Subject: A robot cleaner for our retail customers

Hello,

We make battery packs and charging docks for household appliances. Several retail chains now want a complete machine from us: a robot vacuum cleaner that mops in the same pass, for flats with hard floors and a few short rugs. We expect to build 100,000 a year on our own assembly line, where people fit parts by hand, mostly from above or below. Each chain wants its own artwork on top, without new tooling.

It must pass under furniture 80 mm off the floor and through a 340 mm gap; soft parts that give way don't count. Without water it should weigh no more than 2.5 kg. It has to cross 15 mm door sills, travel at 0.25 m/s or more, clean right up to the skirting board, stay away from stairs, and press on furniture with no more than 3 N before it turns back.

It should hold 200 ml of dust and 230 ml of water, emptied and filled at the sink, away from the machine. We need 1,500 Pa of suction, and fine dust must stay inside. Water must reach the floor at an adjustable rate, up to 200 ml an hour, with no puddle when the robot stands still. Owners complain most about cutting hair out of such machines, so please avoid that.

It takes our pack: 14.4 V, 2,600 mAh, 37 x 37 x 69 mm, with a plug on a short lead. The owner changes it with a screwdriver. Rated power is 28 W, and it should run for two hours on its low setting. Our dock gives 19 V, 0.6 A through two sprung contacts, 84 mm apart, 44 mm behind the robot's front and 9 mm above the floor.

It must pass IEC 60335-2-2. Parts and assembly should cost less than €45, without pack and dock.

Regards,
Head of product

---

## What loads the machine

I budget 2.2 kg dry. Water and dust add 0.33 kg, so the full robot weighs 2.53 x 9.81 = 24.8 N. Four cases size it:

- A full box at the rear tries to lift the nose.
- With little load on the caster, each wheel carries about 12 N. A 31.5 mm wheel on a 15 mm sill has a lever of √(31.5² − 16.5²) = 26.8 mm, so it needs up to 0.32 N m, less whatever weight the mop carries.
- A lifted robot drops both wheels onto their stops.
- A standing robot must not siphon its tank.

## Fitting it under 80 mm furniture

I aim for 70 mm. The underside is 9 mm up and its skin is 2.5 mm thick. The pack, 37 mm high, reaches 48.5 mm. The main board lies above it at 53 mm and the deck's top is at 66 mm.

| Choice | Taken | Alternative | Why it loses |
|---|---|---|---|
| Steering | gyroscope (not in the model yet) and wheel encoders | laser turret | about 20 mm more makes 90 mm; it also strains the €45 |
| Pick-up | plain slot, two side brushes | driven roller | winds up hair, needs another drive and takes the fan's place |
| Water | tank round the dust chamber | flat tank over the cloth | 230 ml over 176 cm² is 13 mm deep; the underside is only 9 mm up |
| Wheel motor | on the arm's pivot | on the wheel's axis | it would need room to travel 25 mm with the wheel |

The pack lies across the front, the fan behind it, and one box for dust and water fills the rear. It slides out backwards for the sink.

## Keeping the nose down

The 3.24 N of water and dust acts about 92 mm behind the axle, and the caster's roller runs 101 mm ahead of it. That takes 3.24 x 92 / 101 = 3.0 N off the caster, which carries an estimated 4.3 N dry. About 1.3 N is left, or 0.8 N with the tank brimful at 280 ml.

A steel bar of 60 x 30 x 10 mm over the caster supplies that remainder: 140 g, or 1.4 N. Without it the nose would just lift. It is dead mass, but cheaper than a longer body.

## Wheels on swinging gear cases

Each gear case is also the suspension arm, 48.9 mm from pivot to axle. It swings on the motor's can inboard and on a 4 mm pin outboard, through 30 degrees, so the motor's leads move only about 5 mm.

The spring's rate is about 0.38 N/mm. Stretched by 28.5 mm it pulls 10.8 N, which gives 10.8 x 25.5 / 48.8 = 5.6 N at the tyre. That is below the wheel's load, so the body rests on fixed stops and keeps its height.

- **Gears:** 12:48, 12:48 and 12:42 give 56 to 1.
- **Torque:** at the bridge's 0.6 A limit, 0.6 x 0.020 N m/A x 56 x 0.75 = 0.5 N m, against the 0.32 needed.
- **Teeth:** 0.5 N m at 14.7 mm is 34 N. On the last pinion, 34 / (4.2 x 0.7 x 0.3) = 39 MPa. With the same tooth counts, module 0.5 would raise the force to 48 N and the stress to 48 / (4.2 x 0.5 x 0.3) = 76 MPa, above acetal's yield, so this stage has module 0.7.
- **Bearing:** the tyre overhangs, so the 8 x 8 mm sintered bush carries 12 x 24.9 / 15.9 = 19 N of wheel load, or 0.3 MPa.

The brush drives use the same motor pinion and idler, and reach 48 to 1. Their motors give 1 mN m x 48 x 0.7 = 0.034 N m, against about 0.03 of estimated bristle drag. Shared gears save moulds, which serves the price.

## Air from the floor to the flank

The brushes sweep dirt towards a slot 68 mm wide. A ramp lifts it into the box. Air rises through a screen, foam and a pleated HEPA filter before it reaches the fan, so the impeller stays clean.

At 21,000 rpm the 46 mm impeller's rim runs at 51 m/s. With a pressure number of 0.54, 1.2 x 50.6² x 0.54 gives about 1,650 Pa. The motor sits on an aluminium plate in the air stream, and the air leaves through 24 slots in the left wall.

## Water that stops with the robot

A small pump in the box feeds a gutter in the mop plate with four 0.6 mm holes. A full tank's head is about 0.4 kPa; a check valve that opens at 5 kPa stops siphoning. Two sprung contacts power the pump, so no lead follows the box.

## Touch and sight

The bumper wraps the front half and moves 3.5 mm. Its two springs, 0.133 N/mm each, are squeezed by 5.5 mm at rest and 9 mm at full travel, so they push with 1.5 and 2.4 N together. Two switches tell left from right. Three infrared sensors look down at the front and both flanks.

## Materials and processes at 100,000 a year

This volume pays for moulds, so shapes follow the draw: mostly 0.6 degrees of draft, and notches open towards the parting.

| Pieces | Material | Process |
|---|---|---|
| Chassis, shell, bumper, battery door | PC-ABS V0 | injection moulding |
| Gear and brush cases, covers, ducts, mop plate | ABS | injection moulding |
| Box, its top and lid | PC | injection moulding; top welded on |
| Gears, latch, caster roller | acetal | injection moulding |
| Tyre | TPE | moulded over its ABS hub |
| Impeller | PA6-GF30 | injection moulding |
| Top plate | PC sheet | die cutting |
| Caster stem | steel C10C | cold heading |
| Counterweight | steel S235 | sawing, drilling |
| Charging pads; heat plate | brass C260; aluminium 5052 | stamping |
| Suspension springs; small springs | spring steel; stainless 304 | coiling |
| Filler cap, hose grommet | silicone | pressing |
| Foam, felt, cloth, flat rubber | as named | die cutting |

The chains' artwork goes on the top plate, a taped sheet, so a new design needs only a new print.

Motors, pump, valve, filter, switches, connectors, bushes, pins and screws are bought.

## Leads, assembly and service

Leads leave the main board's edges for the nearest device. Those to the shell and bumper have 80 mm spare for service.

1. Pads, downward sensors, caster and inlet go into the chassis.
2. Wheel modules and their covers go in from below; mudguards, springs, brush drives, counterweight, fan and board from above.
3. The shell takes six screws from below and two from above.
4. Key, bumper and top plate follow, then pack, door, mop and brushes. The box slides in from behind.

The owner reaches the pack through a door with two screws. Wheel repair means peeling off the top plate to reach the last two shell screws.

## Against the brief

- **80 mm height, 340 mm gap:** met, 70 and 302 mm.
- **2.5 kg:** not shown. 2.2 kg is my budget; the pieces' masses have to be added up from the model.
- **15 mm sill:** to be tested. Torque suffices and the bumper clears 17.5 mm, but the caster's roller has a radius of only 10 mm, so its fork must slide up the edge; grip decides.
- **Short rugs:** open. The cloth can't lift, so it wets them. It needs a lift, or the buyer must agree that owners take the mop off.
- **0.25 m/s:** met, (12 − 13 x 0.12) / 0.020 / 56 x 0.0315 = 0.29 m/s with the pack down at 12 V.
- **Skirting boards, stairs:** to be tested. Bristles reach about 7 mm beyond the flank.
- **3 N on furniture:** to be tested. The springs give 2.4 N; friction and switches add to it.
- **200 ml dust:** to be tested. The chamber holds about 200 ml only if the space round the filter's basket fills too.
- **230 ml water:** met, about 280 ml.
- **Emptying at the sink:** met, but the pump's room is open below, so the box must not be immersed; it needs a warning, which isn't drawn yet.
- **1,500 Pa, fine dust:** to be tested; 1,650 Pa estimated.
- **200 ml of water an hour, no puddle:** to be tested. The holes should pass 240 ml.
- **Hair:** no driven roller, and the brushes pull off; to be tested.
- **Pack and dock:** met. The bay is at least 38 x 70 mm, and the 16 mm pads lie 84 mm apart, 44 mm behind the front and 9.1 mm up. Charging takes 16.8 x 0.5 = 8.4 W of the dock's 11.4 W.
- **28 W:** to be tested. Fan 18, wheels 3.5, brushes 2.7, pump and logic about 2.5 make about 27 W.
- **Two hours on low:** at half pressure the sum is about 15 W, so 37.4 Wh lasts 2.5 h; to be tested.
- **Line and artwork:** met, though five welded joints need an ultrasonic press.
- **IEC 60335-2-2:** to be tested.
- **€45:** not costed; parts and assembly must be priced before moulds are ordered. Gyroscope steering, the plain slot and shared gears serve it.

Three more weaknesses stay open. Pump and latch are sealed in by the weld, so the box is replaced whole; I have yet to ask the buyer about that. The gear cases rely on grease and have no seals; a run on wet grit must show whether the axles need them. The brushed motors' life needs a test.

design.py (build123d, millimetres) builds the pieces and their assembly, and ends with product, the parts list, where each made piece names the folder of its shop programs. Its other words: bodies: what moves as one, the first standing still; joins: how the copies of a body hold; joints: a tree, each at 0 in the pose drawn; stops: copies that meet at the end of a range; couples: gears, screws, belts and cables; followers: pushed along until they touch; springs: their two ends; cables: drawn only; order: each copy with the way it comes from, and how far; show: about six seconds of the product at work; bends: pressed aside as the other moves; limbs: a latch, tab or flap that bends as part of its piece; yearly: how many are made in a year; spec: the ratings, loads, sizes and flows of such a product; drives: what moves each axis; tools: tool points with their payload. Part 1 of 4:

FILE: design.py
import math
from functools import cache

from build123d import *

# Sizes are those of the running robot: x to its right, y forward, z up from the floor. ON_BACK turns the whole on its back.

# ---- Body
R, HEIGHT = 150, 70
SKIN, WALL, THIN, DRAFT, GAP = 2.5, 2, 1.5, 0.6, 0.2  # floor and deck, walls, ribs
BELLY, FLAT_R, CONE = 9, 122, 17  # the flat underside, and the angle of the cone round it
FLOOR = BELLY + SKIN
RAMP_Y, RAMP_R, RAMP = -105, 202, 9  # climbing ramp at the front: centre, radius of its crease, angle
SEAM = 20  # chassis to upper shell
DECK, PLATE_R, PLATE_T = 66, 136, 2  # the top plate and the deck that it lies on
CEILING = DECK - SKIN
WALL_TOP = CEILING - 0.1  # tall walls of the chassis
NOSE_R, NOSE_END = 137, 22  # the chassis behind the bumper
RIM = [(R, SEAM), (R - 0.7, 56, 40), (R - 3.3, HEIGHT, 2.5), (R - 7.3, HEIGHT, 1)]  # outside of shell and bumper
RIM_IN = [(R - 2.2, SEAM), (R - 2.9, 56, 38), (R - 5, HEIGHT - WALL, 0.5), (R - 6.4, HEIGHT - WALL, 0.5)]
RIM_FOOT = R - 9.5
TOWERS = [(71, 17.5), (-71, 17.5), (141, -8.5), (-141, -8.5), (127.5, -60.5), (-121.5, -68.5)]  # the shell's screws
TOWER_D, TOWER_SEAT = 7, 46
NOSE_TOWERS, NOSE_SEAT = [(24, 122), (-24, 122)], 31  # two more, from above, under the top plate
RIDGE, MELT, SHEAR = (0.5, 0.28), 0.14, 0.2  # ultrasonic welds: width and height of the ridge, the film that it melts to, interference of a shear joint
DECK_RIBS = [(-12, 90), (2, 90), (-34, 114), (-58, 190), (-78, 190), (-98, 186), (-118, 140)]  # y, length
FLOOR_RIBS = [[(107, -30), (147, -30)], [(101.5, -58), (124, -60)], [(107, -37), (138, -52)], [(125, -10), (137, -9)], [(44, -23.5), (44, -2), (78.5, -2)], [(62, -12), (78.5, -12)],
              [(37, 12), (66.5, 16)], [(22, 41), (22, 30), (47, 34), (55, 44)], [(35, 62), (55, 62)]]

# ---- Screws for plastics (ISO 7049) and for the motors (ISO 7045): thread, length, head, head height
SMALL, LONG, LARGE, MOTOR_SCREW = (2.2, 6.5, 4.2, 1.8), (2.2, 9.5, 4.2, 1.8), (2.9, 9.5, 5.5, 2.4), (2, 4, 4, 1.6)
WEIGHT_SCREW = (LARGE[0], 19, *LARGE[2:])
PILOT_S, PILOT_L, CLEAR_S, CLEAR_L, BOSS_S, BOSS_L = 1.75, 2.3, 2.4, 3.2, 4.8, 6.2

# ---- Gears: module, teeth, shift
PINION, SPUR, OUT_PINION, OUT_SPUR, BRUSH_SPUR = (0.5, 12, 0.3), (0.5, 48, -0.3), (0.7, 12, 0.3), (0.7, 42, -0.3), (0.5, 36, -0.3)
BACKLASH = 0.16  # of the module
STAGE = PINION[0] * (PINION[1] + SPUR[1]) / 2
OUT_STAGE = OUT_PINION[0] * (OUT_PINION[1] + OUT_SPUR[1]) / 2
BRUSH_STAGE = PINION[0] * (PINION[1] + BRUSH_SPUR[1]) / 2
FACE, LAYER, FIRST_LAYER = 2.6, 3, 3.4  # face width, step from stage to stage, first stage from the motor's face
PIN_D, PIN_L, PIN_FOOT = 2, 14, 1.4  # ISO 2338
THROAT, FORK_THROAT = 1.7, 1.9  # of the clips that take such a pin: the split ones of the lid's hinge, the solid ones of the caster
MOTOR_D, MOTOR_BOSS, MOTOR_HOLES, SHAFT_D = 24.4, 6.2, 17, 2  # can motors 370 and 500
KNURL_BORE = 1.91  # of what is pressed on a motor's knurled shaft
MOTOR_SHAFT, FAN_SHAFT, PINION_Z = 7, 8.5, FIRST_LAYER - 0.7  # from the motor's face
WHEEL_MOTOR_L, BRUSH_MOTOR_D, BRUSH_MOTOR_L = 30.8, 32, 19.5

# ---- Wheel modules. In the arm's own frame x runs from the pivot to the axle, and z outboard from the motor's face
TYRE_R, TYRE_W, TRACK, BLOCKS, TREAD, HUB_R, SPOKES = 31.5, 18, 186, 16, 1.2, 27, 8
TYRE_GAP = 1.7  # least room round the tread, for grit and hair
PIVOT_Y, PIVOT_Z, ARM_X = 46, 29, 103
ARM = 2 * STAGE + OUT_STAGE
DROP = 27.3  # the arm's angle, fully out
SWING = DROP + math.degrees(math.asin((TYRE_R - PIVOT_Z) / ARM))
CASE_R, AXLE_R, CASE_W, LID_T = 14.4, 18, 15, 2.2
SADDLE_X, SADDLE_T, PIVOT_PIN = 79, 2.6, (4, 8)  # the arm swings on its motor's can inboard and on a steel pin outboard, with spring and tyre between them
SLEEVE_R, SLEEVE_L, LID_X = 14, ARM_X - SADDLE_X - SADDLE_T / 2 - GAP, ARM_X + CASE_W + LID_T  # sleeve and lid take the end thrust
PIVOT_OUT = 2.2  # how far the pin stands out of the lid
LUG_Y, LUG_R, SUNK = 19.2, 2.6, 1.4
CASE_SCREWS = [(ARM, LUG_Y), (ARM, -LUG_Y), (-8.5, 0)]
HORN, HORN_R, HORN_T = 110, 27, 2.6  # angle, radius and thickness of the spring's lever
HORN_TOP, HORN_BACK, HORN_FOOT, HORN_WALL = 25.2, 4.2, 5.8, 2  # the horn beside it, fully out: its tip over the pivot, its face behind and its foot ahead of the pivot
STOP_X, STOP_T, STOP_RIB, STOP_Z = 112, 2.4, (29, 61), 49.5  # the shell's stop for the horn: outer side, thickness, ends of its rib, lower edge
BUSH = (8, 12, 8)  # sintered bush
BUSH_Z, BUSH_LIP, AXLE_END, AXLE_FLATS = -5, 1, -14.5, 5.4
HUB_SEAT = BUSH_Z - BUSH_LIP - 0.4
WELL = [(56.3, 23.3, 7), (80.3, 23.3), (80.3, -36), (105.4, -36), (105.4, -22.5), (123.2, -22.5), (123.2, 58.5), (116, 67.2), (56.3, 67.2, 7)]
WELL_T, WELL_LOW = 3.2, 47
WHEEL_HOLE = [(81, 46), (81, -33.5, 2), (104.7, -33.5, 2), (104.7, -19, 1.5), (122.5, -19, 3), (122.5, 46)]
COVER = [(57.2, 24.2, 7), (80.8, 24.2), (80.8, 36), (102, 36), (102, 44.8), (122.7, 44.8), (122.7, 50.8), (128.6, 53.4, 1), (124.4, 62.4, 1), (119.4, 60.2), (113.6, 66.3), (57.2, 66.3, 7)]
COVER_SCREWS = [(62.8, 29.5, 11.5), (72, 61.8, 12.6), (123.7, 56.5, 15.3)]  # x, y, height of the head's seat
SPRING_X = ARM_X + CASE_W - HORN_T / 2
ANCHOR_Y, ANCHOR_Z, ANCHOR_D = -24, 59.3, 5.4
ARM_SPRING = (0.8, 7, 45, 55)
DROP_SWITCH = (102.5, 35.75, WELL_LOW + THIN)
GUARD_Y, GUARD_END, GUARD_PIN, GUARD_SCREW = 26.5, 110.5, (SADDLE_X, 33), (SADDLE_X + 1, 69.3)  # mudguard: its wall, outer end, pin and screw

# ---- Microswitch 12.8 x 6.5 x 5.8 with lever
SWITCH_T, SWITCH_PITCH, LEVER_AT, LEVER_L, LONG_LEVER, LEVER_REST, LEVER_DOWN = 5.8, 6.5, (-5.4, 5.3), 10.8, 22, 12.5, 3.5

# ---- Side brushes. In the drive's own frame x runs from the brush to its motor
BRUSH_X, BRUSH_Y, BRUSH_TURN = 87.5, 86, 150
DISH_R, DISH_Z = 29, 15
BRUSH_R, ARM_SLOPE, ARM_ROOT, ARM_TIP, ARM_TIP_Z, TUFT_L, TUFT_D = 11.5, 33, 7.7, 25.5, 3.6, 46, 3.2  # only the bristles touch the floor
POST_SQ, POST_END, POST_TOP, POST_NECK, TUFT_SEAT, TUFT_HOLE = 7, 5.6, 11.4, 8.4, 7, 3
BRUSH_MOTOR_X = BRUSH_STAGE + 2 * STAGE
BRUSH_FACE, BRUSH_BASE, BRUSH_SHAFT = 36.5, 20.4, 10  # motor's face, underside of the case, journal
BRUSH_CASE = [(-11.8, 12, 9), (-11.8, -12, 9), (9, -14.7, 14), (32, -14.7, 14), (59, -12, 9), (59, 12, 9), (32, 14.7, 14), (9, 14.7, 14)]
BRUSH_LID_SCREWS, BRUSH_EARS = [(-13, 0), (60.4, 0)], [(-20, 0), (22, 19), (58, 15.5)]

# ---- Caster
CASTER_Y, CASTER_WELL, CASTER_R, CASTER_TURN, TRAIL = 105.5, 23, 21, -35, 7.5
ROLLER_R, ROLLER_END, ROLLER_L, AXLE_L, CARRIER_Z, DOME_R = 10, 7, 21, 28, 4.5, 42
FORK_TOP, CASTER_ROOF, STEM_D, STEM_TOP = 22, 28.2, 4, 37
WEIGHT, WEIGHT_Y, WEIGHT_Z, WEIGHT_SCREWS = (60, 30, 10), 101.5, 40.5, (17, -17)  # steel bar that keeps the caster down when the tank is full

# ---- Battery, charging pads, cliff sensors
DOOR_Y, DOOR_L, DOOR_W, DOOR_TAB = 62, 87.6, 40, 18
DOOR_SCREWS, DOOR_SEAT, DOOR_HOOKS = [(38.5, 51.3), (38.5, 72.7)], 10.9, (51, 73)
CELL_D, CELL_L, PACK_X, PACK_L = 18.4, 65, -4, 69  # four cells 18650
PACK_ROOF, PACK_WALL, PACK_PAD = 49.8, 1.6, (50, 30, 2)  # the bay takes cells of 18.6, and a foam pad the play
PLUG_X, PLUG, PLUG_FOOT, PLUG_PANEL = 37.3, (6.5, 10, 24), 21, 33  # the pack's connector, behind the door
BIN_END, BIN_W = 52.5, 14.8  # room for its plug and the loop of its lead
PAD_X, PAD_Y, PAD, PAD_T, PAD_Z = 42, 108, 16, 0.5, 9.6
PAD_LEG, PAD_TAB = 5, 3.5  # width of the legs, and how far they are bent over inside
CLIFFS = [(134, 90), (136, 14.3), (136, 165.7)]  # radius, angle
CLIFF_L, CLIFF_W, CLIFF_TOP, CLIFF_SCREW, FLANGE_T = 24, 8, 23, 16, 1.1
CLIFF_WEB, CLIFF_EYE = (2, 15.5), 5  # the black web between emitter and receiver: thickness, lower edge; their distance from it

# ---- Suction path
SLOT_X, SLOT_FRONT, SLOT_REAR = 34, 5.5, -13
GUIDE = [(31.5, -17), (34.5, -6), (43.5, 25), (50.5, 42, 0.6), (54, 37, 3), (56.5, 25, 3), (48.5, 1, 20), (44, -17, 1)]
GUIDE_SCREWS, GUIDE_T, BLADE_Z = [(38.6, -13.5), (51, 26.5)], 1.6, 3.5
LIP, LIP_Z = (65, 7.6, 1), 0.3  # rubber lip behind the slot
BAY = [(60, -25.5), (62, -52), (100, -52), (100, -84)]
PRONG = [(101.3, -92, 1.5), (106, -92.3, 2.5), (118, -78.5), (132, -100)]
BAY_Y, BAY_T, LEDGE_X, LEDGE_END = BAY[0][1], 3, 92, -72
PORT_X, PORT_SILL, PORT_TOP, OUTLET_TOP = 40, 17, 31, 52.5
FAN_Y, IMPELLER_R, VANES, EYE_R = 12.4, 23, 9, 13
FAN_BASE, FAN_TOP, FAN_MOTOR, FAN_HOLES, FAN_EARS = 33.5, 46, (24, 11), 16, [(-32, 22), (36, 14)]
HEAT_PLATE, HEAT_SCREW_R = 44, 19.5  # aluminium floor of the scroll
LIP_BEND, LIP_FLARE, WASHER_T, SCROLL_PINS, DUCT_PINS = 0.5, 35, 2, [(-25.8, 0), (30.8, -2)], [(-37.8, -32), (37.8, -32)]
MOUNT_D, MOUNT_SEAT, MOUNT_TOP = 11, FAN_BASE - 0.85 * WASHER_T, FAN_BASE + WALL + 0.85 * WASHER_T  # the fan's rubber mounts, squeezed 15%
VENT_Y, VENT_Z, VENT, VENT_PITCH, VENT_COUNT = -39, 39, (9, 2.6), (11.5, 4), (3, 8)
COLLAR_X, COLLAR_T, COLLAR_NOTCH = -49.5, 6, (-0.5, 31)  # foam round the scroll's mouth; front edge and sill of its notch
EXHAUST_WALLS = [[(COLLAR_X, -23.5), (COLLAR_X, 3.5), (-78.5, 3.5)], [(-107, -37.6), (-131, -37.6), (-149, -14.5)], [(-101.5, -55), (-140, -57.6)]]  # lead the air to the vents

# ---- Bumper
BUMPER_END, BUMP, FLANGE_R, FLANGE_Z = 10, 3.5, 135, DECK - 2.3
LEDGE_R, LEDGE_Z, SKIRT_Z, STEP_R = 139, FLANGE_Z - GAP, 28, 130.5  # the shell behind it
WINDOW_Z, WINDOW_H, WINDOW_END, LENS_T = 45, 17, 11.5, 1.2  # middle, height, angle of its round ends, thickness
RUB_Z, RUB_H, RUB_T, RUB_END = 29, 4.5, 2, 9
STRIP_R, STRIP_T, STRIP_SCREW_R, STRIP_SCREWS, HOOK_SPAN = 141, 2.5, 146.5, (5.7, 39.2, 78.5), (55, 61)
TONGUE_X, TONGUE_W, TONGUE_END, TONGUE_POST, SPRING_SEAT = 45, 12, 104, 116, 85
BUMP_SPRING = (0.3, 4.2, 9, 24.5)  # the two give 1.5 N at rest and 2.4 N at full travel
BUMP_SWITCH = (76, 107.5, LEDGE_Z - WALL - SWITCH_T)
BEACON_Y, BEACON = 138, (34, 16, 1.2)  # board behind the window
BEACON_EYE, FRONT_EYE, MULLION = 4.8, 11.8, 8  # x of its dock receivers and of its obstacle sensor's pair; the wall left between them
WALL_EYE, WALL_EYE_R = 28, 145  # wall sensors: angle, and radius of the board's face

# ---- Keys, boards, power switch
KEY_Y, KEY_L, KEY_W, KEY_PITCH, KEY_TOP = 98, 36, 18, 22, DECK + PLATE_T + 0.3
KEY_BAR, KEY_WEB, KEY_GAP = 1.8, (7.5, 1.05), 0.1  # the bar that holds it, the web on which each half bends (6 N over its switch, 3 N at its end), the gap over the switches
LIGHT_X, LIGHT_D = 30, 3
KEY_BOARD, KEY_BOARD_Z, KEY_BOARD_SCREWS, TACT_H = (-22, 36, 83, 116, 1.2), 57.3, [(-16, 89), (20, 108)], 4.3
BOARD, BOARD_Z, BOARD_SCREWS = (-84, 84, 31, 80, 1.6), 53.2, [(x, y) for x in (59.6, -59.6) for y in (39, 60)]
CLIFF_BOARD = (-13.5, 19.5, -4.1, 4.1, 1)
FRONT_SOCKETS = {"left bumper": -77.5, "left brush": -69, "front cliff": -58.5, "beacon": -45.5, "keys": -30.5, "pads": 56.5, "right brush": 65, "right bumper": 77.5}  # x
REAR_SOCKETS = {"fan": -44, "mop": 11, "pump": 20, "battery": 32, "power": 45}  # x
SIDE_SOCKETS = {"drop": 37, "wheel": 48.5, "cliff": 60, "wall": 68}  # y, on both sides
KEY_SOCKET = 102  # y on its board
POWER_TURN, POWER_Z, POWER_R, BEZEL = -14.7, 33.5, 141.5, (14, 12, 47)  # bezel: half widths below and above, top
ROCKER_CUT = (13.5, 8.5)  # cut-out of a 15 x 10.5 rocker switch

# ---- Dust box with water tank
BOX_SPLIT, BOX_ROOF, BOX_TOP, BOX_FRONT, WING_Y = 46, 55, 57.7, -28.4, -76
BOX = [(59.4, BOX_FRONT, 2), (61.4, -52.6), (99.5, -52.6, 1.5), (99.5, -170)]
WING = [(98, -60), (99.6, -60), (99.6, -84), (101, -92.4, 1.8), (106.2, -92.7, 2.8), (118, -79.1), (131.7, -100.3), (131.7, -170), (98, -170)]
DUST_X, DUST_FRONT, DUST_REAR = 56.8, -30.9, -104.2
DRY = (59.4, 97, -70.2, -55)  # the dry rooms in the front corners
TANK = [(59, DUST_REAR - 2.2), (59, -72.4), (97, -72.4), (97, -170), (23.2, -170), (23.2, -128.8)]
BAFFLES = [[(58, -88), (80, -88)], [(52, DUST_REAR - 1), (52, -110)]]  # they damp the water's slosh
GRIP_X, GRIP_Y, GRIP_Z, GRIP_RING = 21, -133, 24, (-142.5, 7)  # and the ring on its floor: y, diameter
LATCH_X, LATCH_Y, LATCH_SILL, LATCH_TRAVEL, LATCH_EAR, LATCH_SPRING_Y = 15.8, -131.4, 35.2, 3.5, 20, -140
LATCH_SPRING, TOOTH_Y, TOOTH_TOP, TOOTH_RAMP = (0.5, 6, 7, 17), -145.6, 60.7, 15
RAIL_T, RAIL_TOP = 1.8, 53  # the latch's guide rails
TRAY_Y, TRAY_Z, FILTER, SCREEN_T, FOAM_T = -67.2, 42.5, (92, 50, 10), 0.5, 3
HINGE_X, HINGE_Y, HINGE_Z, LID_Z, SEAL_T = 34, -113.2, 54.6, 56, 1.5
CATCH_Y, CATCH_Z, CATCH_W = DUST_FRONT - 1.3, 49, 7
FLAP, FLAP_FREE = (70, 19, 0.5), 15  # the rest is glued above the inlet
FILLER, FILLER_D, WELD_PIN = (-77, -94), 14, (59.2, -51.5)
DRY_Y = (DRY[2] + DRY[3]) / 2
DRY_FLOOR = FLOOR + 2.3
PUMP_X, PUMP, NOZZLE_X, HOSE_D = 90, (12, 22), 68, 3
HOSE_Z = DRY_FLOOR + PUMP[1] + 4 + 3.2 * HOSE_D
GROMMET_AT, GROMMET_SEAT = (PUMP_X + 2.5, DRY[2] - 1.1), (7.4, 6.8)  # where the hose enters the tank
VALVE, VALVE_Z, STRAINER, PICKUP = (6, 12), DRY_FLOOR + 1, (6, 10), (PUMP_X + 2.5, DRY_Y - 19.5)
CONTACT_X, CONTACT_Z, CONTACT = 76, 42, (12, 8)

# ---- Mop
MOP = [(75, -18.5, 13), (82.5, -35.5, 2), (117.5, -37, 4)]
MOP_R, CLOTH_Z, CLOTH_T, HEM_W, HEM_T = 122.5, -0.5, 5, 4, 0.5  # the floor presses the cloth's pile in
MOP_Z = CLOTH_Z + CLOTH_T
HOOK_X, HOOK_W, HOOK_T, HOOK_Z, BARB, PEG = 76.5, 8, 1.2, 18.5, 1, (79, -67.6)
SKIDS, SKID_L, SKID_Z = (47, 62), 5, 0.8  # they lift the cloth's edge onto a sill
DRIPS, DRIP_D = (-54, -18, 18, 54), 0.6  # 1 ml a minute each under 1 mm of water, so the gutter feeds all four
TAPES, TAPE = [(-62, -82), (62, -82), (0, -40)], (44, 16, 0.5)
MAGNET_AT, MAGNET = (69, -32), (5, 2)

ON_BACK = Pos(0, 0, HEIGHT) * Rot(0, 180, 0)
SIDES = {"right": 1, "left": -1}


# ---- Sketches and drafted features
def sin(a):
    return math.sin(math.radians(a))


def cos(a):
    return math.cos(math.radians(a))


def tan(a):
    return math.tan(math.radians(a))


def polar(r, a, *more):
    return (r * cos(a), r * sin(a), *more)


def both(half):
    """A symmetric outline from its right half."""
    return [*half, *[(-p[0], *p[1:]) for p in reversed(half)]]


def rect(x0, x1, y0, y1, r=0):
    return [(x0, y0, r), (x1, y0, r), (x1, y1, r), (x0, y1, r)]


def around(x, y, length, width, r=0):
    return rect(x - length / 2, x + length / 2, y - width / 2, y + width / 2, r)


def outline(corners, grow=0):
    """A face through corners (x, y) or (x, y, radius), with its sides moved outward by grow."""
    if sum(a[0] * b[1] - b[0] * a[1] for a, b in zip(corners, corners[1:] + corners[:1])) < 0:
        corners = corners[::-1]
    spots, bends = [Vector(c[0], c[1]) for c in corners], []
    for k, corner in enumerate(corners):
        come, go = (spots[k] - spots[k - 1]).normalized(), (spots[(k + 1) % len(spots)] - spots[k]).normalized()
        turn = math.atan2(come.cross(go).Z, come.dot(go))
        out = Vector(come.Y + go.Y, -come.X - go.X).normalized()
        tip = spots[k] + out * grow / math.cos(turn / 2)
        r = corner[2] + grow * math.copysign(1, turn) if len(corner) > 2 and corner[2] else 0
        reach = r * abs(math.tan(turn / 2))
        bends.append([tip - come * reach, tip - out * math.copysign(r / math.cos(turn / 2) - r, turn), tip + go * reach] if r > 0.1 else [tip])
    edges = []
    for bend, after in zip(bends, bends[1:] + bends[:1]):
        if len(bend) == 3:
            edges.append(Edge.make_three_point_arc(*bend))
        if (after[0] - bend[-1]).length > 1e-6:
            edges.append(Edge.make_line(bend[-1], after[0]))
    return Face(Wire(edges))


def prism(shape, z0, z1, taper=DRAFT, grow=0):
    """An outline or a sketch extruded from z0 to z1; it narrows by taper on the way, or widens if that is negative."""
    with BuildPart() as feature:
        face = outline(shape, grow) if isinstance(shape, list) else shape
        extrude(Pos(0, 0, z0) * face, abs(z1 - z0), dir=(0, 0, z1 - z0))
        if taper:
            draft(feature.faces().filter_by(lambda f: abs(f.normal_at().Z) < 0.01), Plane((0, 0, z0), z_dir=(0, 0, z1 - z0)), taper)
    return feature.solid()


def post(x, y, d, z0, z1, taper=DRAFT):
    """A boss or a core pin, d across at z0."""
    base, h = Plane((x, y, z0), z_dir=(0, 0, z1 - z0)), abs(z1 - z0)
    return Solid.make_cone(d / 2, d / 2 - h * tan(taper), h, base) if taper else Solid.make_cylinder(d / 2, h, base)


def hole(x, y, d, z0, z1):
    return post(x, y, d, z0, z1, 0)


def slab(x0, x1, y0, y1, z0, z1):
    return Solid.make_box(x1 - x0, y1 - y0, z1 - z0, Plane((x0, y0, z0)))


def rod(d, start, end):
    way = Vector(end) - Vector(start)
    return Solid.make_cylinder(d / 2, way.length, Plane(start, z_dir=way))


def turned(profile, x=0, y=0, start=0, end=360):
    """A profile of (radius, z) corners revolved about an upright axis."""
    with BuildPart() as feature:
        revolve(Rot(0, 0, start) * Plane.XZ.location * outline(profile), Axis.Z, end - start)
    return feature.solid().moved(Pos(x, y))


def sideways(profile, x0, x1):
    """A profile of (y, z) corners extruded along x."""
    return Solid.extrude(Plane.YZ.offset(x0) * outline(profile), (x1 - x0, 0, 0))


def forward(profile, y0, y1, taper=DRAFT, grow=0):
    """A profile of (x, z) corners extruded along y."""
    return Plane.XZ.location * prism(profile, -y0, -y1, taper, grow)


def rib(path, thick):
    """The outline of a rib along a path."""
    spots, sides = [Vector(*p) for p in path], ([], [])
    for k, spot in enumerate(spots):
        come = (spots[max(k, 1)] - spots[max(k, 1) - 1]).normalized()
        go = (spots[k + 1] - spot).normalized() if k + 1 < len(spots) else come
        out = Vector(come.Y + go.Y, -come.X - go.X) * (thick / 2 / (1 + come.dot(go)))
        sides[0].append(tuple(spot + out)[:2])
        sides[1].append(tuple(spot - out)[:2])
    return sides[0] + sides[1][::-1]


def paired(*solids):
    """Features of the right side, and their mirror images on the left."""
    return [*solids, *[s.mirror(Plane.YZ) for s in solids]]


def lead_in(x, y, d, z, way, size=0.3):
    """The chamfer at the mouth z of a hole that runs up (1) or down (-1)."""
    return post(x, y, d + 2 * size + 0.2, z - 0.1 * way, z + (size + 0.1) * way, 45)


def pilot(x, y, d, z0, z1):
    """A blind pilot hole with its lead-in at z0; a deep one has draft about its mean size."""
    way, depth = math.copysign(1, z1 - z0), abs(z1 - z0)
    lean = depth / 2 * tan(DRAFT) if depth > 7 else 0
    return turned([(0, z0 - 0.1 * way), (d / 2 + lean + 0.4, z0 - 0.1 * way), (d / 2 + lean, z0 + 0.3 * way), (d / 2 - lean, z1), (0, z1)], x, y)


def teeth(module, count, shift, phase=0):
    """Involute spur teeth of 20 degrees; phase 0 has a tooth on the x axis, 0.5 a gap."""
    pitch = module * count / 2
    base, tip, root = pitch * cos(20), pitch + module * (1 + shift), pitch - module * (1.25 - shift)
    involute = lambda r: math.sqrt((r / base) ** 2 - 1) - math.acos(base / r)
    half = lambda r: math.degrees(module * (math.pi / 2 + 2 * shift * tan(20) - BACKLASH / 2) / (2 * pitch) + involute(pitch) - involute(max(r, base)))
    foot = max(root, base)
    flank, edges = (foot, (foot + tip) / 2, tip), []
    for k in range(count):
        a = (k + phase) * 360 / count
        edges += [Edge.make_three_point_arc(*[polar(r, a + side * half(r)) for r in flank]) for side in (-1, 1)]
        edges.append(Edge.make_line(polar(tip, a - half(tip)), polar(tip, a + half(tip))))
        edges.append(Edge.make_line(polar(root, a + half(root)), polar(root, a + 360 / count - half(root))))
        if root < base:
            edges += [Edge.make_line(polar(root, a + side * half(root)), polar(base, a + side * half(root))) for side in (-1, 1)]
    return Face(Wire(edges))


# ---- Where the modules lie
def arm_at(side):
    return Plane((side * ARM_X, PIVOT_Y, PIVOT_Z), x_dir=(0, -cos(DROP), -sin(DROP)), z_dir=(side, 0, 0)).location


def brush_at(side):
    return Pos(side * BRUSH_X, BRUSH_Y) * Rot(0, 0, 90 + side * (BRUSH_TURN - 90))


def brush_ears(side):
    return [tuple((brush_at(side) * Pos(x, side * y)).position)[:2] for x, y in BRUSH_EARS]


CLIFF_AT = [Rot(0, 0, a - 90) * Pos(0, r) for r, a in CLIFFS]
CLIFF_BOARD_AT = [place * Rot(0, 0, turn) for place, turn in zip(CLIFF_AT, (0, 180, 0))]  # at the flanks the screw lies forward
WALL_EYE_AT = Rot(0, 0, WALL_EYE - 90)  # y outward, through the right wall sensor
CASTER_AT = Pos(0, CASTER_Y) * Rot(0, 0, CASTER_TURN)
POWER_AT = Rot(0, 0, POWER_TURN - 90)


# ---- Chassis
def underside(lift=0, top=HEIGHT, rim=None):
    """The round body above the flat and the cone, raised by lift."""
    z = BELLY + lift
    r = rim or R - 2 * lift
    return [(0, z), (FLAT_R, z), (r, z + (r - FLAT_R) * tan(CONE), 0 if lift else 2.5), (r, top), (0, top)]


def hollows(lift=0):
    """The front ramp and the dishes in which the brushes turn."""
    z = BELLY + lift
    ramp = turned([(RAMP_R - 10, z - 10 * tan(RAMP)), (RAMP_R + 55, z + 55 * tan(RAMP)), (RAMP_R + 55, 0), (RAMP_R - 10, 0)], 0, RAMP_Y, 50, 130)
    dish = [(0, DISH_Z + lift), (DISH_R - 10, DISH_Z + lift, 25), (DISH_R + 2, z - 1.2), (DISH_R + 2, -1), (0, -1)]
    return [ramp, *paired(turned(dish, BRUSH_X, BRUSH_Y))]


@cache
def belly(lift=0):
    with BuildPart() as body:
        add(Rot(0, 0, -90) * turned(underside(lift)))
        for hollow in hollows(lift):
            add(hollow, mode=Mode.SUBTRACT)
    return body.part


CHASSIS_PLAN = both([*BAY, *PRONG, (162, -100), (162, -17), (146, -1), (135, 7), (133.5, 26)])
WELL_CUTS = [(rect(50, 132, GUARD_Y, 77), WELL_LOW), (rect(113, 131, 29, 76), CLIFF_TOP), (rect(68.5, 82, 12, 27), CLIFF_TOP + 1)]


def cliff_bulge():
    return rect(-14.6, 14.6, -8, 6.4, 3)


def battery_bay():
    return around(PACK_X, DOOR_Y, PACK_L + 2, DOOR_W - 1, 1)


def door_outline():
    front = DOOR_Y + DOOR_W / 2
    return both([(DOOR_TAB / 2, front + 4), (DOOR_TAB / 2, front), (DOOR_L / 2, front, 3), (DOOR_L / 2, front - DOOR_W, 3)])


def cliff_cup():
    """One half of a cliff sensor's window."""
    return rect(CLIFF_WEB[0] / 2, CLIFF_L / 2, -CLIFF_W / 2, CLIFF_W / 2, 1)


def cliff_holes():
    """Two shafts for each sensor, in one recess."""
    shafts = paired(prism(cliff_cup(), CLIFF_TOP, BELLY), prism(cliff_cup(), CLIFF_TOP, CLIFF_TOP + 2, 0))
    return [place * s for place in CLIFF_AT for s in (*shafts, cliff_recess())]


def cliff_recess():
    return prism(around(0, 0, CLIFF_L, CLIFF_W, 1), CLIFF_WEB[1], BELLY, 0)


def saddle_bore():
    return rod(MOTOR_D + 0.3, (SADDLE_X - SADDLE_T, PIVOT_Y, PIVOT_Z), (SADDLE_X + SADDLE_T, PIVOT_Y, PIVOT_Z))


def pivot_slot():
    """Open below, with a lead-in."""
    half, low = PIVOT_PIN[0] / 2 + 0.08, SEAM - 0.5
    return sideways([(PIVOT_Y + y, *z) for y, *z in both([(half + 1, low), (half, low + 2.5), (half, PIVOT_Z + half, half - 0.05)])], LID_X - 0.3, LID_X + PIVOT_OUT + GAP)


def well_bridges():
    """What spans the right wheel's well: each outline with the heights of its underside and its top."""
    wall = WELL[-1][1] + 1
    return [(rect(SADDLE_X - SADDLE_T / 2, SADDLE_X + SADDLE_T / 2, WELL[0][1] - 1, wall), PIVOT_Z + GAP, WELL_LOW),
            (rect(LID_X + GAP, LID_X + PIVOT_OUT + 2, PIVOT_Y - 6, COVER_SCREWS[2][1] - 1.6), SEAM, PIVOT_Z + 5),
            (rib([(COVER_SCREWS[0][0], 28), (COVER_SCREWS[0][0], WELL[0][1] - 1)], 2.4), COVER_SCREWS[0][2] + 2, 23),
            (rib([(61.5, COVER_SCREWS[0][1]), (WELL[0][0] - 0.6, COVER_SCREWS[0][1])], 2.4), COVER_SCREWS[0][2] + 2, 23),
            (rib([(COVER_SCREWS[1][0], 63.3), (COVER_SCREWS[1][0], wall)], 2.4), 17.5, 24),
            *[(rect(WELL[0][0] - 1, bx, by - 2.5, by + 2.5), BOARD_Z - 11, BOARD_Z - 0.5) for bx, by in BOARD_SCREWS[:2]]]


def well_mouth():
    """The clear way up into the right wheel's well."""
    return [prism(COVER, BELLY - 1, HEIGHT, grow=GAP + 0.1), prism(WHEEL_HOLE, BELLY - 1, HEIGHT, grow=0.4)]


def well_bosses():
    """Screw bosses over the right wheel's cover: x, y, diameter, underside, top."""
    return [*[(x, y, BOSS_L, z + THIN, z + 11.5) for x, y, z in COVER_SCREWS], *[(x, y, BOSS_S + 0.4, BOARD_Z - 12, BOARD_Z) for x, y in BOARD_SCREWS[:2]]]


def hook_tab():
    """The right bumper strip hooks under it."""
    root, face, tip = NOSE_R - 1.6, NOSE_R - 0.3, STRIP_R + 2.5
    return turned([(root, SEAM - 1), (face, SEAM - 1), (face, SEAM + 0.3), (tip, SEAM + 0.3), (tip, SEAM + 2.3), (root, SEAM + 2.3)], 0, 0, *HOOK_SPAN)


def plug_pocket(end=DOOR_L / 2 - 1):
    """Beside the pack and open to its bay, so that two fingers reach the plug once the pack is lifted out."""
    return rect(PACK_X + PACK_L / 2 - 2, end, DOOR_Y - BIN_W / 2, DOOR_Y + BIN_W / 2)


def lead_bin():
    """Takes the loop of the pack's lead."""
    return prism(rect(DOOR_L / 2 - 1.2, BIN_END, DOOR_Y - BIN_W / 2, DOOR_Y + BIN_W / 2), FLOOR, PLUG_PANEL + 3, -DRAFT)


def exhaust_walls():
    """They stand 0.3 clear of the shell's wall."""
    inside = turned([(0, BELLY), (RIM_IN[0][0] - 0.3, BELLY), (RIM_IN[0][0] - 0.3, SEAM), (RIM_IN[1][0] - 0.6, 54), (RIM_IN[2][0] + 0.4, CEILING), (0, CEILING)]).rotate(Axis.Z, 90)
    front, sill = COLLAR_NOTCH
    notch = prism(rect(COLLAR_X - 3, COLLAR_X + 3, BAY_Y + BAY_T - 0.3, front), sill, HEIGHT, -DRAFT)
    return [(prism(rib(path, 2.4), BELLY, WALL_TOP) & inside & belly(1)) - notch for path in EXHAUST_WALLS]


@cache
def make_chassis():
    base, mid = BELLY - 1, BELLY + 1
    with BuildPart() as plan:
        add(prism(CHASSIS_PLAN, base, WALL_TOP))
        add(post(0, 0, 2 * NOSE_R, base, SEAM) & slab(-R, R, NOSE_END, R, 0, HEIGHT))
        add([place * prism(cliff_bulge(), base, SEAM) for place in CLIFF_AT])
        add([place * post(CLIFF_SCREW, 0, BOSS_S + 1.6, base, SEAM) for place in CLIFF_BOARD_AT])
        add(paired(post(*COVER_SCREWS[2][:2], BOSS_L + 0.4, base, SEAM)))
    with BuildPart() as room:
        add(prism(CHASSIS_PLAN, base, HEIGHT - 1, -DRAFT, -BAY_T))
        add(post(0, 0, 2 * (NOSE_R - WALL), base, HEIGHT - 1, -DRAFT) & slab(-R, R, NOSE_END, R, 0, HEIGHT))
        add([place * prism(cliff_bulge(), base, SEAM + 1, -DRAFT, -1.6) for place in CLIFF_AT])
    with BuildPart() as well:  # the wall round the right wheel
        add(prism(WELL, base, WALL_TOP, grow=WELL_T))
        add(prism(WELL, base - 1, HEIGHT, -DRAFT), mode=Mode.SUBTRACT)
        add(belly(1), mode=Mode.INTERSECT)
        add([prism(shape, z, HEIGHT, -DRAFT) for shape, z in WELL_CUTS], mode=Mode.SUBTRACT)
        add(prism(around(SPRING_X, ANCHOR_Y - 1, 10, 10), ANCHOR_Z - 4, HEIGHT, -DRAFT), mode=Mode.SUBTRACT)
        add(post(SPRING_X, ANCHOR_Y - 0.8, ANCHOR_D, mid, WALL_TOP))  # takes the spring's hook
    with BuildPart() as bridges:
        add([prism(shape, mid, z0 + 1, 0) for shape, z0, z1 in well_bridges() if z0 < WELL_LOW - 1])  # pilasters under their ends
        add(well_mouth(), mode=Mode.SUBTRACT)
        add(belly(1), mode=Mode.INTERSECT)
        add([prism(shape, z0, z1) for shape, z0, z1 in well_bridges()])
        add([saddle_bore(), pivot_slot()], mode=Mode.SUBTRACT)
        add([*[post(x, y, d, z0, z1) for x, y, d, z0, z1 in well_bosses()], post(*GUARD_PIN, 1.8, WELL_LOW - 1, WELL_LOW + THIN, 2)])
    with BuildPart() as chassis:
        add(belly() & plan.part)
        add(belly(SKIN) & room.part, mode=Mode.SUBTRACT)
        add(prism(both([(115, -15), (115, -110), (170, -110), (170, 160)]), SEAM, HEIGHT, -DRAFT), mode=Mode.SUBTRACT)  # only the bay's wall is tall
        add(prism(rect(-PORT_X, PORT_X, BAY_Y - 2, BAY_Y + 4), PORT_SILL, HEIGHT, -DRAFT), mode=Mode.SUBTRACT)  # takes both ducts
        add(prism(around(CONTACT_X, BAY[1][1], CONTACT[0], 10), CONTACT_Z - CONTACT[1] / 2, HEIGHT, -DRAFT), mode=Mode.SUBTRACT)
        ledge = [(LEDGE_END, BELLY), (LEDGE_END, mid), (LEDGE_END + 6, FLOOR), (BAY[2][1] + 1, FLOOR), (BAY[2][1] + 1, BELLY)]
        add(paired(sideways(ledge, LEDGE_X, BAY[2][0] + 1)))  # the box rides up onto these
        add(paired(well.part))
        # Standing on the floor: caster well, towers, bosses
        standing = [post(0, CASTER_Y, 2 * (CASTER_WELL + WALL), base, CASTER_ROOF + WALL), *[post(x, y, TOWER_D + 3.6, base, TOWER_SEAT + WALL) for x, y in TOWERS]]
        standing += [place * prism(around(0, 0, CLIFF_L, CLIFF_W, 1.5), base, CLIFF_TOP, grow=1.8) for place in CLIFF_AT]
        standing += [place * s for place in CLIFF_BOARD_AT for s in (post(CLIFF_SCREW, 0, BOSS_S + 0.4, base, CLIFF_TOP), prism(rect(CLIFF_L / 2 + 1, CLIFF_SCREW, -BOSS_S / 2, BOSS_S / 2), base, CLIFF_TOP))]
        standing += [s for x, y in NOSE_TOWERS for s in (post(x, y, BOSS_L + 0.4, base, NOSE_SEAT), prism(rib([(x, y), (0.8 * x, CASTER_Y + 0.8 * (y - CASTER_Y))], 2), base, CASTER_ROOF))]
        standing += paired(post(*GUARD_SCREW, BOSS_S + 0.6, base, WELL_LOW))
        standing += paired(*[post(x, y, BOSS_S + 0.3, base, BRUSH_BASE) for x, y in brush_ears(1)], prism(around(PAD_X, PAD_Y, PAD + 5, PAD + 5, 3), base, PAD_Z + 6))
        standing += paired(*[prism(rib(path, THIN + 0.2), base, SEAM - 0.5) for path in FLOOR_RIBS])
        add([s & belly(1) for s in standing])
        add(exhaust_walls())
        add([post(0, CASTER_Y, STEM_D + 4.4, CASTER_ROOF + 1, STEM_TOP), *[post(x, WEIGHT_Y, BOSS_L + 0.4, CASTER_ROOF + 1, WEIGHT_Z) for x in WEIGHT_SCREWS],
             prism(battery_bay(), mid, PACK_ROOF + PACK_WALL, grow=PACK_WALL), prism(plug_pocket(BIN_END), mid, PLUG_PANEL + WALL, grow=1.8),
             prism(around(0, DOOR_Y, DOOR_L + 4, DOOR_W + 3, 4), mid, FLOOR + WALL, 0),
             *[post(x, y, 10.4, mid, DOOR_SEAT + 3, 0) for x, y in DOOR_SCREWS], *[post(x, y, BOSS_S, mid, DOOR_SEAT + 8.5) for x, y in DOOR_SCREWS],
             *[post(x, FAN_Y + y, BOSS_S + 0.4, mid, MOUNT_TOP) for x, y in FAN_EARS],
             *[prism(around(x, FAN_Y + y, *sides), mid, MOUNT_SEAT) for x, y in FAN_EARS for sides in ((10, 1.7), (1.7, 10))],
             *paired(post(*GUIDE_SCREWS[1], BOSS_S, mid, FLOOR + 7), prism(around(PAD_X, PAD_Y, PAD + 5, PAD + 5, 3), PAD_Z + 5, PAD_Z))])
        add(paired(prism(around(14, DOOR_Y, THIN, 30), PACK_ROOF + 1, BOARD_Z, 0)))  # props under the main board
        add(paired(hook_tab()))
        add(paired(turned([(R - 3.9, SEAM - 1), (R - 2.4, SEAM - 1), (R - 2.4, SEAM + 2), (R - 3.9, SEAM + 2)], 0, 0, -33, -22)))  # lips that locate the shell
        # Openings and pockets
        add(paired(prism(COVER, base - 1, COVER_SCREWS[2][2] + THIN, 0, GAP), prism(WHEEL_HOLE, base - 1, FLOOR + 3, 0)), mode=Mode.SUBTRACT)
        add(paired(bridges.part))
        add([post(0, CASTER_Y, 2 * CASTER_WELL, base, CASTER_ROOF), prism(battery_bay(), FLOOR - 0.5, PACK_ROOF), prism(plug_pocket(), FLOOR - 0.5, PLUG_PANEL), lead_bin(),
             *[place * prism(rect(-20, 20, CLIFF_BOARD[2] - GAP, 0), CLIFF_TOP, STEM_TOP, -DRAFT) for place in CLIFF_AT],
             *[post(x, y, TOWER_D + 0.1, base - 1, TOWER_SEAT) for x, y in TOWERS],
             prism(rect(-SLOT_X, SLOT_X, BAY_Y + BAY_T + 0.1, SLOT_FRONT, 1), base, FLOOR + 1, 0),
             *paired(prism(around(PAD_X, PAD_Y, PAD + 1.6, PAD + 1.6, 1.4), PAD_Z + WALL, SEAM + 1, -DRAFT))], mode=Mode.SUBTRACT)
        add([place * s for place in CLIFF_BOARD_AT for s in (prism(around(0, 0, CLIFF_WEB[0], CLIFF_W), CLIFF_TOP - 1, CLIFF_TOP + FLANGE_T, 0),  # web and boss reach the board
                                                             hole(CLIFF_SCREW, 0, BOSS_S - 0.4, CLIFF_TOP - 1, CLIFF_TOP + FLANGE_T))])
        add(cliff_holes(), mode=Mode.SUBTRACT)
        add([prism(door_outline(), base, FLOOR, 0, GAP), *[hole(x, y, 7.4, base, DOOR_SEAT + THIN) for x, y in DOOR_SCREWS]], mode=Mode.SUBTRACT)
        add([*[slab(-DOOR_L / 2 - 4, -DOOR_L / 2 + 6, y - 4.3, y + 4.3, FLOOR, FLOOR + 3) for y in DOOR_HOOKS],
             prism(around(PLUG_X, DOOR_Y, *PLUG[:2]), PLUG_PANEL - 1, PLUG_PANEL + 3, 0, 0.1), hole(0, CASTER_Y, STEM_D + 0.15, CASTER_ROOF - 1, STEM_TOP + 1),
             *[hole(x, y, CLEAR_L, TOWER_SEAT - 1, TOWER_SEAT + 3) for x, y in TOWERS],
             *[hole(x, y, PILOT_S, DOOR_SEAT, DOOR_SEAT + 9) for x, y in DOOR_SCREWS],
             *[pilot(x, FAN_Y + y, PILOT_S, MOUNT_TOP, MOUNT_TOP - 11) for x, y in FAN_EARS],
             *[place * pilot(CLIFF_SCREW, 0, PILOT_S, CLIFF_TOP + FLANGE_T, CLIFF_TOP - 5.2) for place in CLIFF_BOARD_AT],
             *[pilot(x, y, PILOT_L, NOSE_SEAT, NOSE_SEAT - 13) for x, y in NOSE_TOWERS], *[pilot(x, WEIGHT_Y, PILOT_L, WEIGHT_Z, CASTER_ROOF + WALL) for x in WEIGHT_SCREWS],
             *paired(hole(BRUSH_X, BRUSH_Y, BRUSH_SHAFT + 4, base, SEAM), hole(*GUIDE_SCREWS[0], CLEAR_S, base, FLOOR + 1), hole(*GUIDE_SCREWS[1], PILOT_S, base, FLOOR + 8),
                     *[hole(x, y, PILOT_L, z + 1, z + 12) for x, y, z in COVER_SCREWS],
                     *[pilot(x, y, PILOT_S, BOARD_Z, BOARD_Z - 10) for x, y in BOARD_SCREWS[:2]], pilot(*GUARD_SCREW, PILOT_S, WELL_LOW, WELL_LOW - 10),
                     *[pilot(x, y, PILOT_S, BRUSH_BASE, BRUSH_BASE - 5.3) for x, y in brush_ears(1)],
                     *[prism(around(PAD_X + s * (PAD - PAD_T) / 2, PAD_Y, 1.1, PAD_LEG + 0.1), base, PAD_Z + 3, 0) for s in (1, -1)])], mode=Mode.SUBTRACT)
    return chassis.part


def arm_underside():
    """The room that the right arm takes when it is fully out; it rests here while the shell is off."""
    lean = DROP + math.degrees(math.asin((AXLE_R - CASE_R) / ARM))
    y, z = PIVOT_Y + CASE_R * sin(lean), PIVOT_Z - CASE_R * cos(lean)
    return sideways([(y, z), (y - 14 * cos(lean), z - 14 * sin(lean)), (y - 14 * cos(lean), z)], ARM_X - 0.3, LID_X + GAP)


def cover_slot():
    """The outer screw's recess runs out at the cover's edge."""
    x, y, z = COVER_SCREWS[2]
    return prism(rib([(x, y), (x + 6, y + 2.7)], 5.4), BELLY, z, 0)


@cache
def make_right_wheel_cover():
    with BuildPart() as cover:
        add(prism(COVER, BELLY - 1, SEAM, 0) - belly(SKIN))
        add([post(x, y, 8.6, BELLY - 1, z + THIN, 0) & prism(COVER, 0, SEAM, 0) for x, y, z in COVER_SCREWS])
        add(prism(rect(SADDLE_X - SADDLE_T / 2, SADDLE_X + SADDLE_T / 2, COVER[0][1] + GAP, COVER[-1][1] - GAP), BELLY - 1, PIVOT_Z))  # saddle, which also shuts the encoder in
        add(prism(rect(LID_X + GAP, LID_X + PIVOT_OUT + 0.1, COVER[4][1] + 0.1, PIVOT_Y + PIVOT_PIN[0] / 2), BELLY - 1, PIVOT_Z - PIVOT_PIN[0] / 2 - 0.08))  # finger under the pin
        add(belly(), mode=Mode.INTERSECT)
        add([saddle_bore(), arm_underside()], mode=Mode.SUBTRACT)
        add([hole(x, y, 6, BELLY - 1, z) for x, y, z in COVER_SCREWS], mode=Mode.SUBTRACT)
        add(cover_slot(), mode=Mode.SUBTRACT)
        add([hole(x, y, CLEAR_L, BELLY, SEAM) for x, y, z in COVER_SCREWS], mode=Mode.SUBTRACT)
    return cover.part


def make_left_wheel_cover():
    with BuildPart() as cover:
        add(make_right_wheel_cover().mirror(Plane.YZ))
    return cover.part


@cache
def make_right_mudguard():
    """Keeps the tyre's spray off the main board, and carries the drop switch. Its skirt shuts the gap beside the shell's tower.."""
    x, y, top = DROP_SWITCH
    inner, wall, gap = SADDLE_X - SADDLE_T / 2, 1.8, (WELL_CUTS[2][0][0][1] + 0.3, WELL[0][1] - 1.2)
    plate = [(inner, GUARD_Y), (GUARD_END, GUARD_Y), (GUARD_END, y + 5.2, 1), (ARM_X - 0.7, y + 5.2), (ARM_X - 0.7, GUARD_SCREW[1] + 1, 1), (inner, GUARD_SCREW[1] + 1)]
    with BuildPart() as guard:
        add([prism(plate, WELL_LOW, top, 0), hole(*GUARD_SCREW, BOSS_S + 1.2, WELL_LOW, top), hole(*GUARD_PIN, 4.4, WELL_LOW, top)])
        add(prism(rib([(SADDLE_X, gap[0]), (SADDLE_X, GUARD_Y + wall / 2), (GUARD_END, GUARD_Y + wall / 2)], wall), WELL_LOW, WALL_TOP - GAP))
        add(prism(rect(SADDLE_X - wall / 2, SADDLE_X + wall / 2, *gap), WELL_LOW, WELL_CUTS[2][1] + GAP))
        add([post(x + s * SWITCH_PITCH / 2, y, PIN_D - 0.06, top, top + 5, 0) for s in (1, -1)])
        add([hole(*GUARD_SCREW, CLEAR_S, 0, HEIGHT), hole(*GUARD_PIN, 1.9, 0, HEIGHT)], mode=Mode.SUBTRACT)
    return guard.part


def make_left_mudguard():
    with BuildPart() as guard:
        add(make_right_mudguard().mirror(Plane.YZ))
    return guard.part


def make_counterweight():
    with BuildPart() as weight:
        Box(*WEIGHT, align=(Align.CENTER, Align.CENTER, Align.MIN))
        with Locations([(x, 0) for x in WEIGHT_SCREWS]):
            Hole(CLEAR_L / 2, 2 * WEIGHT[2])
    return weight.part


def make_battery_pad():
    """Squeezed by a third between the pack and the bay's roof."""
    return pad(*PACK_PAD, 3)


def make_battery_door():
    with BuildPart() as door:
        add(prism(door_outline(), BELLY, FLOOR, 0))
        add(hole(0, CASTER_Y, 2 * CASTER_WELL, 0, SEAM), mode=Mode.SUBTRACT)
        add([hole(x, y, 7, BELLY, DOOR_SEAT + THIN) for x, y in DOOR_SCREWS])
        end = -DOOR_L / 2
        add([forward([(end + 2.2, FLOOR), (end + 2.2, FLOOR + 1.6), (end - 2, FLOOR + 1.6), (end - 2, FLOOR + 0.5), (end - 1, FLOOR + 0.1), (end, FLOOR + 0.1), (end, FLOOR)], y - 4, y + 4, 0)
             for y in DOOR_HOOKS])
        add(prism(around(0, DOOR_Y, 66, 30, 1.5), BELLY - 1, BELLY + 0.3, 0), mode=Mode.SUBTRACT)  # recess for the rating label
        add([s for x, y in DOOR_SCREWS for s in (hole(x, y, 4.8, 0, DOOR_SEAT), hole(x, y, CLEAR_S, 0, SEAM))], mode=Mode.SUBTRACT)
    return door.part

def charging_pad(leg):
    """The plate with its two legs, from the section of the right one."""
    with BuildPart() as pad:
        with BuildSketch(Plane.XY):
            RectangleRounded(PAD, PAD, 1)
            with Locations(((PAD / 2), 0), (-PAD / 2, 0)):
                Rectangle(4 * PAD_T, PAD_LEG + 2, mode=Mode.SUBTRACT)  # bend reliefs
        extrude(amount=PAD_T)
        add(forward(both([(PAD / 2, 0, 2 * PAD_T), *leg, (PAD / 2 - PAD_T, PAD_T, PAD_T)]), -PAD_LEG / 2, PAD_LEG / 2, 0))
    return pad.part


def make_charging_pad():
    """Its legs are bent over inside the chassis, and take the wire."""
    half, under = PAD / 2, PAD_T + WALL
    return charging_pad([(half, under + PAD_T, 2 * PAD_T), (half - PAD_TAB, under + PAD_T), (half - PAD_TAB, under), (half - PAD_T, under, PAD_T)])


def make_cliff_lens():
    """A cup of infrared-clear plastic. Emitter and receiver have one each, on either side of the chassis' black web."""
    top = CLIFF_TOP + FLANGE_T
    with BuildPart() as lens:
        add([prism(cliff_cup(), CLIFF_TOP, CLIFF_WEB[1] + 1, grow=-0.03), prism(cliff_cup(), CLIFF_TOP, top, 0, -0.03)])
        add(prism(rect(CLIFF_L / 2 - 1, CLIFF_L / 2 + 1.4, -2.5, 2.5), CLIFF_TOP, top, 0))  # lug, trapped under the board
        add(prism(cliff_cup(), top + 1, CLIFF_WEB[1] + 2.2, grow=-1.15), mode=Mode.SUBTRACT)
    return lens.part


def bare_board(sizes, screws=()):
    with BuildPart() as board:
        add(prism(rect(*sizes[:4], 2), 0, sizes[4], 0))
        for x, y in screws:
            with Locations((x, y)):
                Hole(CLEAR_S / 2, 2 * sizes[4])
    return board.part


def make_cliff_board():
    return bare_board(CLIFF_BOARD, [(CLIFF_SCREW, 0)])


def make_main_board():
    with BuildPart() as board:
        add(bare_board(BOARD, BOARD_SCREWS))
        with Locations([(REAR_SOCKETS[name], BOARD[2] + 4.6) for name in ("battery", "power")]):
            Hole(1.5, 2 * BOARD[4])  # pegs of the two Micro-Fit sockets
    return board.part


def make_key_board():
    return bare_board(KEY_BOARD, KEY_BOARD_SCREWS)


def make_beacon_board():
    length, width, thick = BEACON
    return bare_board((-length / 2, length / 2, -width / 2, width / 2, thick))


# ---- Upper shell
SHELL_REAR = both([(165, -170), (165, -20), (146, -1), (140, 3.4)])


def shell_body(inset):
    """The shell's outside (0), the middle of its wall (0.5) or the room inside it (1)."""
    low, t, deck = SEAM - (1 if inset else 0), inset * WALL, DECK - inset * SKIN
    rim = [tuple(a + (b - a) * inset for a, b in zip(p, q)) for p, q in zip(RIM, RIM_IN)]
    rear = [(0, low), (rim[0][0], low), *rim[1:], (RIM_FOOT + 0.7 * t, deck), (0, deck)]
    front = [(0, low), (LEDGE_R + 0.5 - t, low), (LEDGE_R - t, LEDGE_Z - t), (STEP_R - t, LEDGE_Z - t), (STEP_R - t, deck), (0, deck)]
    with BuildPart() as body:
        add(Rot(0, 0, 90) * turned(rear) & prism(SHELL_REAR, low - 1, HEIGHT + 1, grow=-t))
        add(Rot(0, 0, -90) * turned(front) & slab(-R, R, -5, R, 0, HEIGHT))
    return body.part


def shell_notches():
    """Cuts that are open below: for the box, the bumper, the bezel, the beacon board, the bumper's switches and the cliff and wall sensors."""
    (x0, y0), (x1, y1) = PRONG[2:]
    below, above, top = BEZEL
    x, y, z = BUMP_SWITCH
    return [prism(both([(x0, y0), (x1, y1), (x1, -175)]), SEAM - 2, BOX_TOP + 0.3), prism(both([(170, 9), (170, 175)]), SEAM - 2, SKIRT_Z),
            POWER_AT * forward(both([(below + 0.15, SEAM - 2), (above, top, 2.5)]), R - 8, R + 30, 0),
            prism(rect(-24, 24, STEP_R - 1, 175), SEAM - 2, LEDGE_Z + 0.1),
            *paired(prism(rect(x - LONG_LEVER + 3, x + 9.5, y - 4, 175), SEAM - 2, z + SWITCH_T), prism(rect(110, 170, 12, 55), SEAM - 2, CLIFF_TOP + 14),
                    WALL_EYE_AT * prism(rect(CLIFF_BOARD[0] - 6, CLIFF_BOARD[1] + 6, STEP_R, 175), SEAM - 2, LEDGE_Z - WALL - 1))]


def vent_slots():
    with BuildSketch(Plane.YZ) as slots:
        with Locations((VENT_Y, VENT_Z)):
            with GridLocations(*VENT_PITCH, *VENT_COUNT):
                SlotOverall(*VENT)
    return [Solid.extrude(Pos(-R - 2) * face, (18, 0, 0)) for face in slots.sketch.faces()]


def tongue_trough():
    half, narrow, stop = TONGUE_W / 2 + 0.7, BUMP_SPRING[1] / 2 + 0.3, TONGUE_END - BUMP  # room for the bumper to swing about the far post
    return [(TONGUE_X + x, y) for x, y in both([(narrow, SPRING_SEAT), (narrow, stop), (half, stop), (half, 140)])]


def bump_rib():
    """x and y of the face that presses the tip of the right switch's lever."""
    return BUMP_SWITCH[0] - LEVER_AT[0] - LONG_LEVER + 0.7, BUMP_SWITCH[1] + LEVER_AT[1] + LONG_LEVER * sin(LEVER_REST) + 0.3


def switch_hook():
    """Keeps the right bumper switch on its pegs."""
    x, y, z = BUMP_SWITCH
    face, top = x + 6.5, z + SWITCH_T + 0.5
    return forward([(face, top), (face, z - 0.05), (face - 0.6, z - 0.05), (face - 0.6, z - 0.4), (face + 0.1, z - 1.6), (face + 0.9, z - 1.6), (face + 1.1, top)], y - 1, y + 2, 0)


def switch_hook_window():
    x, y, z = BUMP_SWITCH
    return slab(x + 5.3, x + 6.5, y - 1, y + 2, z - 0.05, HEIGHT)


def drop_stop():
    """A tooth on a rib under the deck: the right arm's horn meets it when the wheel is fully out. Its lead-in pushes the horn aside as the shell goes on."""
    face, sides = PIVOT_Y - HORN_BACK, (STOP_X - STOP_T, STOP_X)
    tooth = prism(rect(*sides, STOP_RIB[0], face), STOP_Z, DECK - 1, -DRAFT) - sideways([(face - 2, STOP_Z - 1), (face + 1, STOP_Z + 2), (face + 1, STOP_Z - 1)], 0, R)
    return tooth + prism(rect(*sides, *STOP_RIB), PIVOT_Z + HORN_TOP + 1.3, DECK - 1, -DRAFT)


def key_outline():
    return around(0, KEY_Y, KEY_W, KEY_L, KEY_W / 2)


def nose_well(x, y, grow=0):
    return post(x, y, TOWER_D - 1 + 2 * grow, NOSE_SEAT + WALL - grow, HEIGHT, -DRAFT)
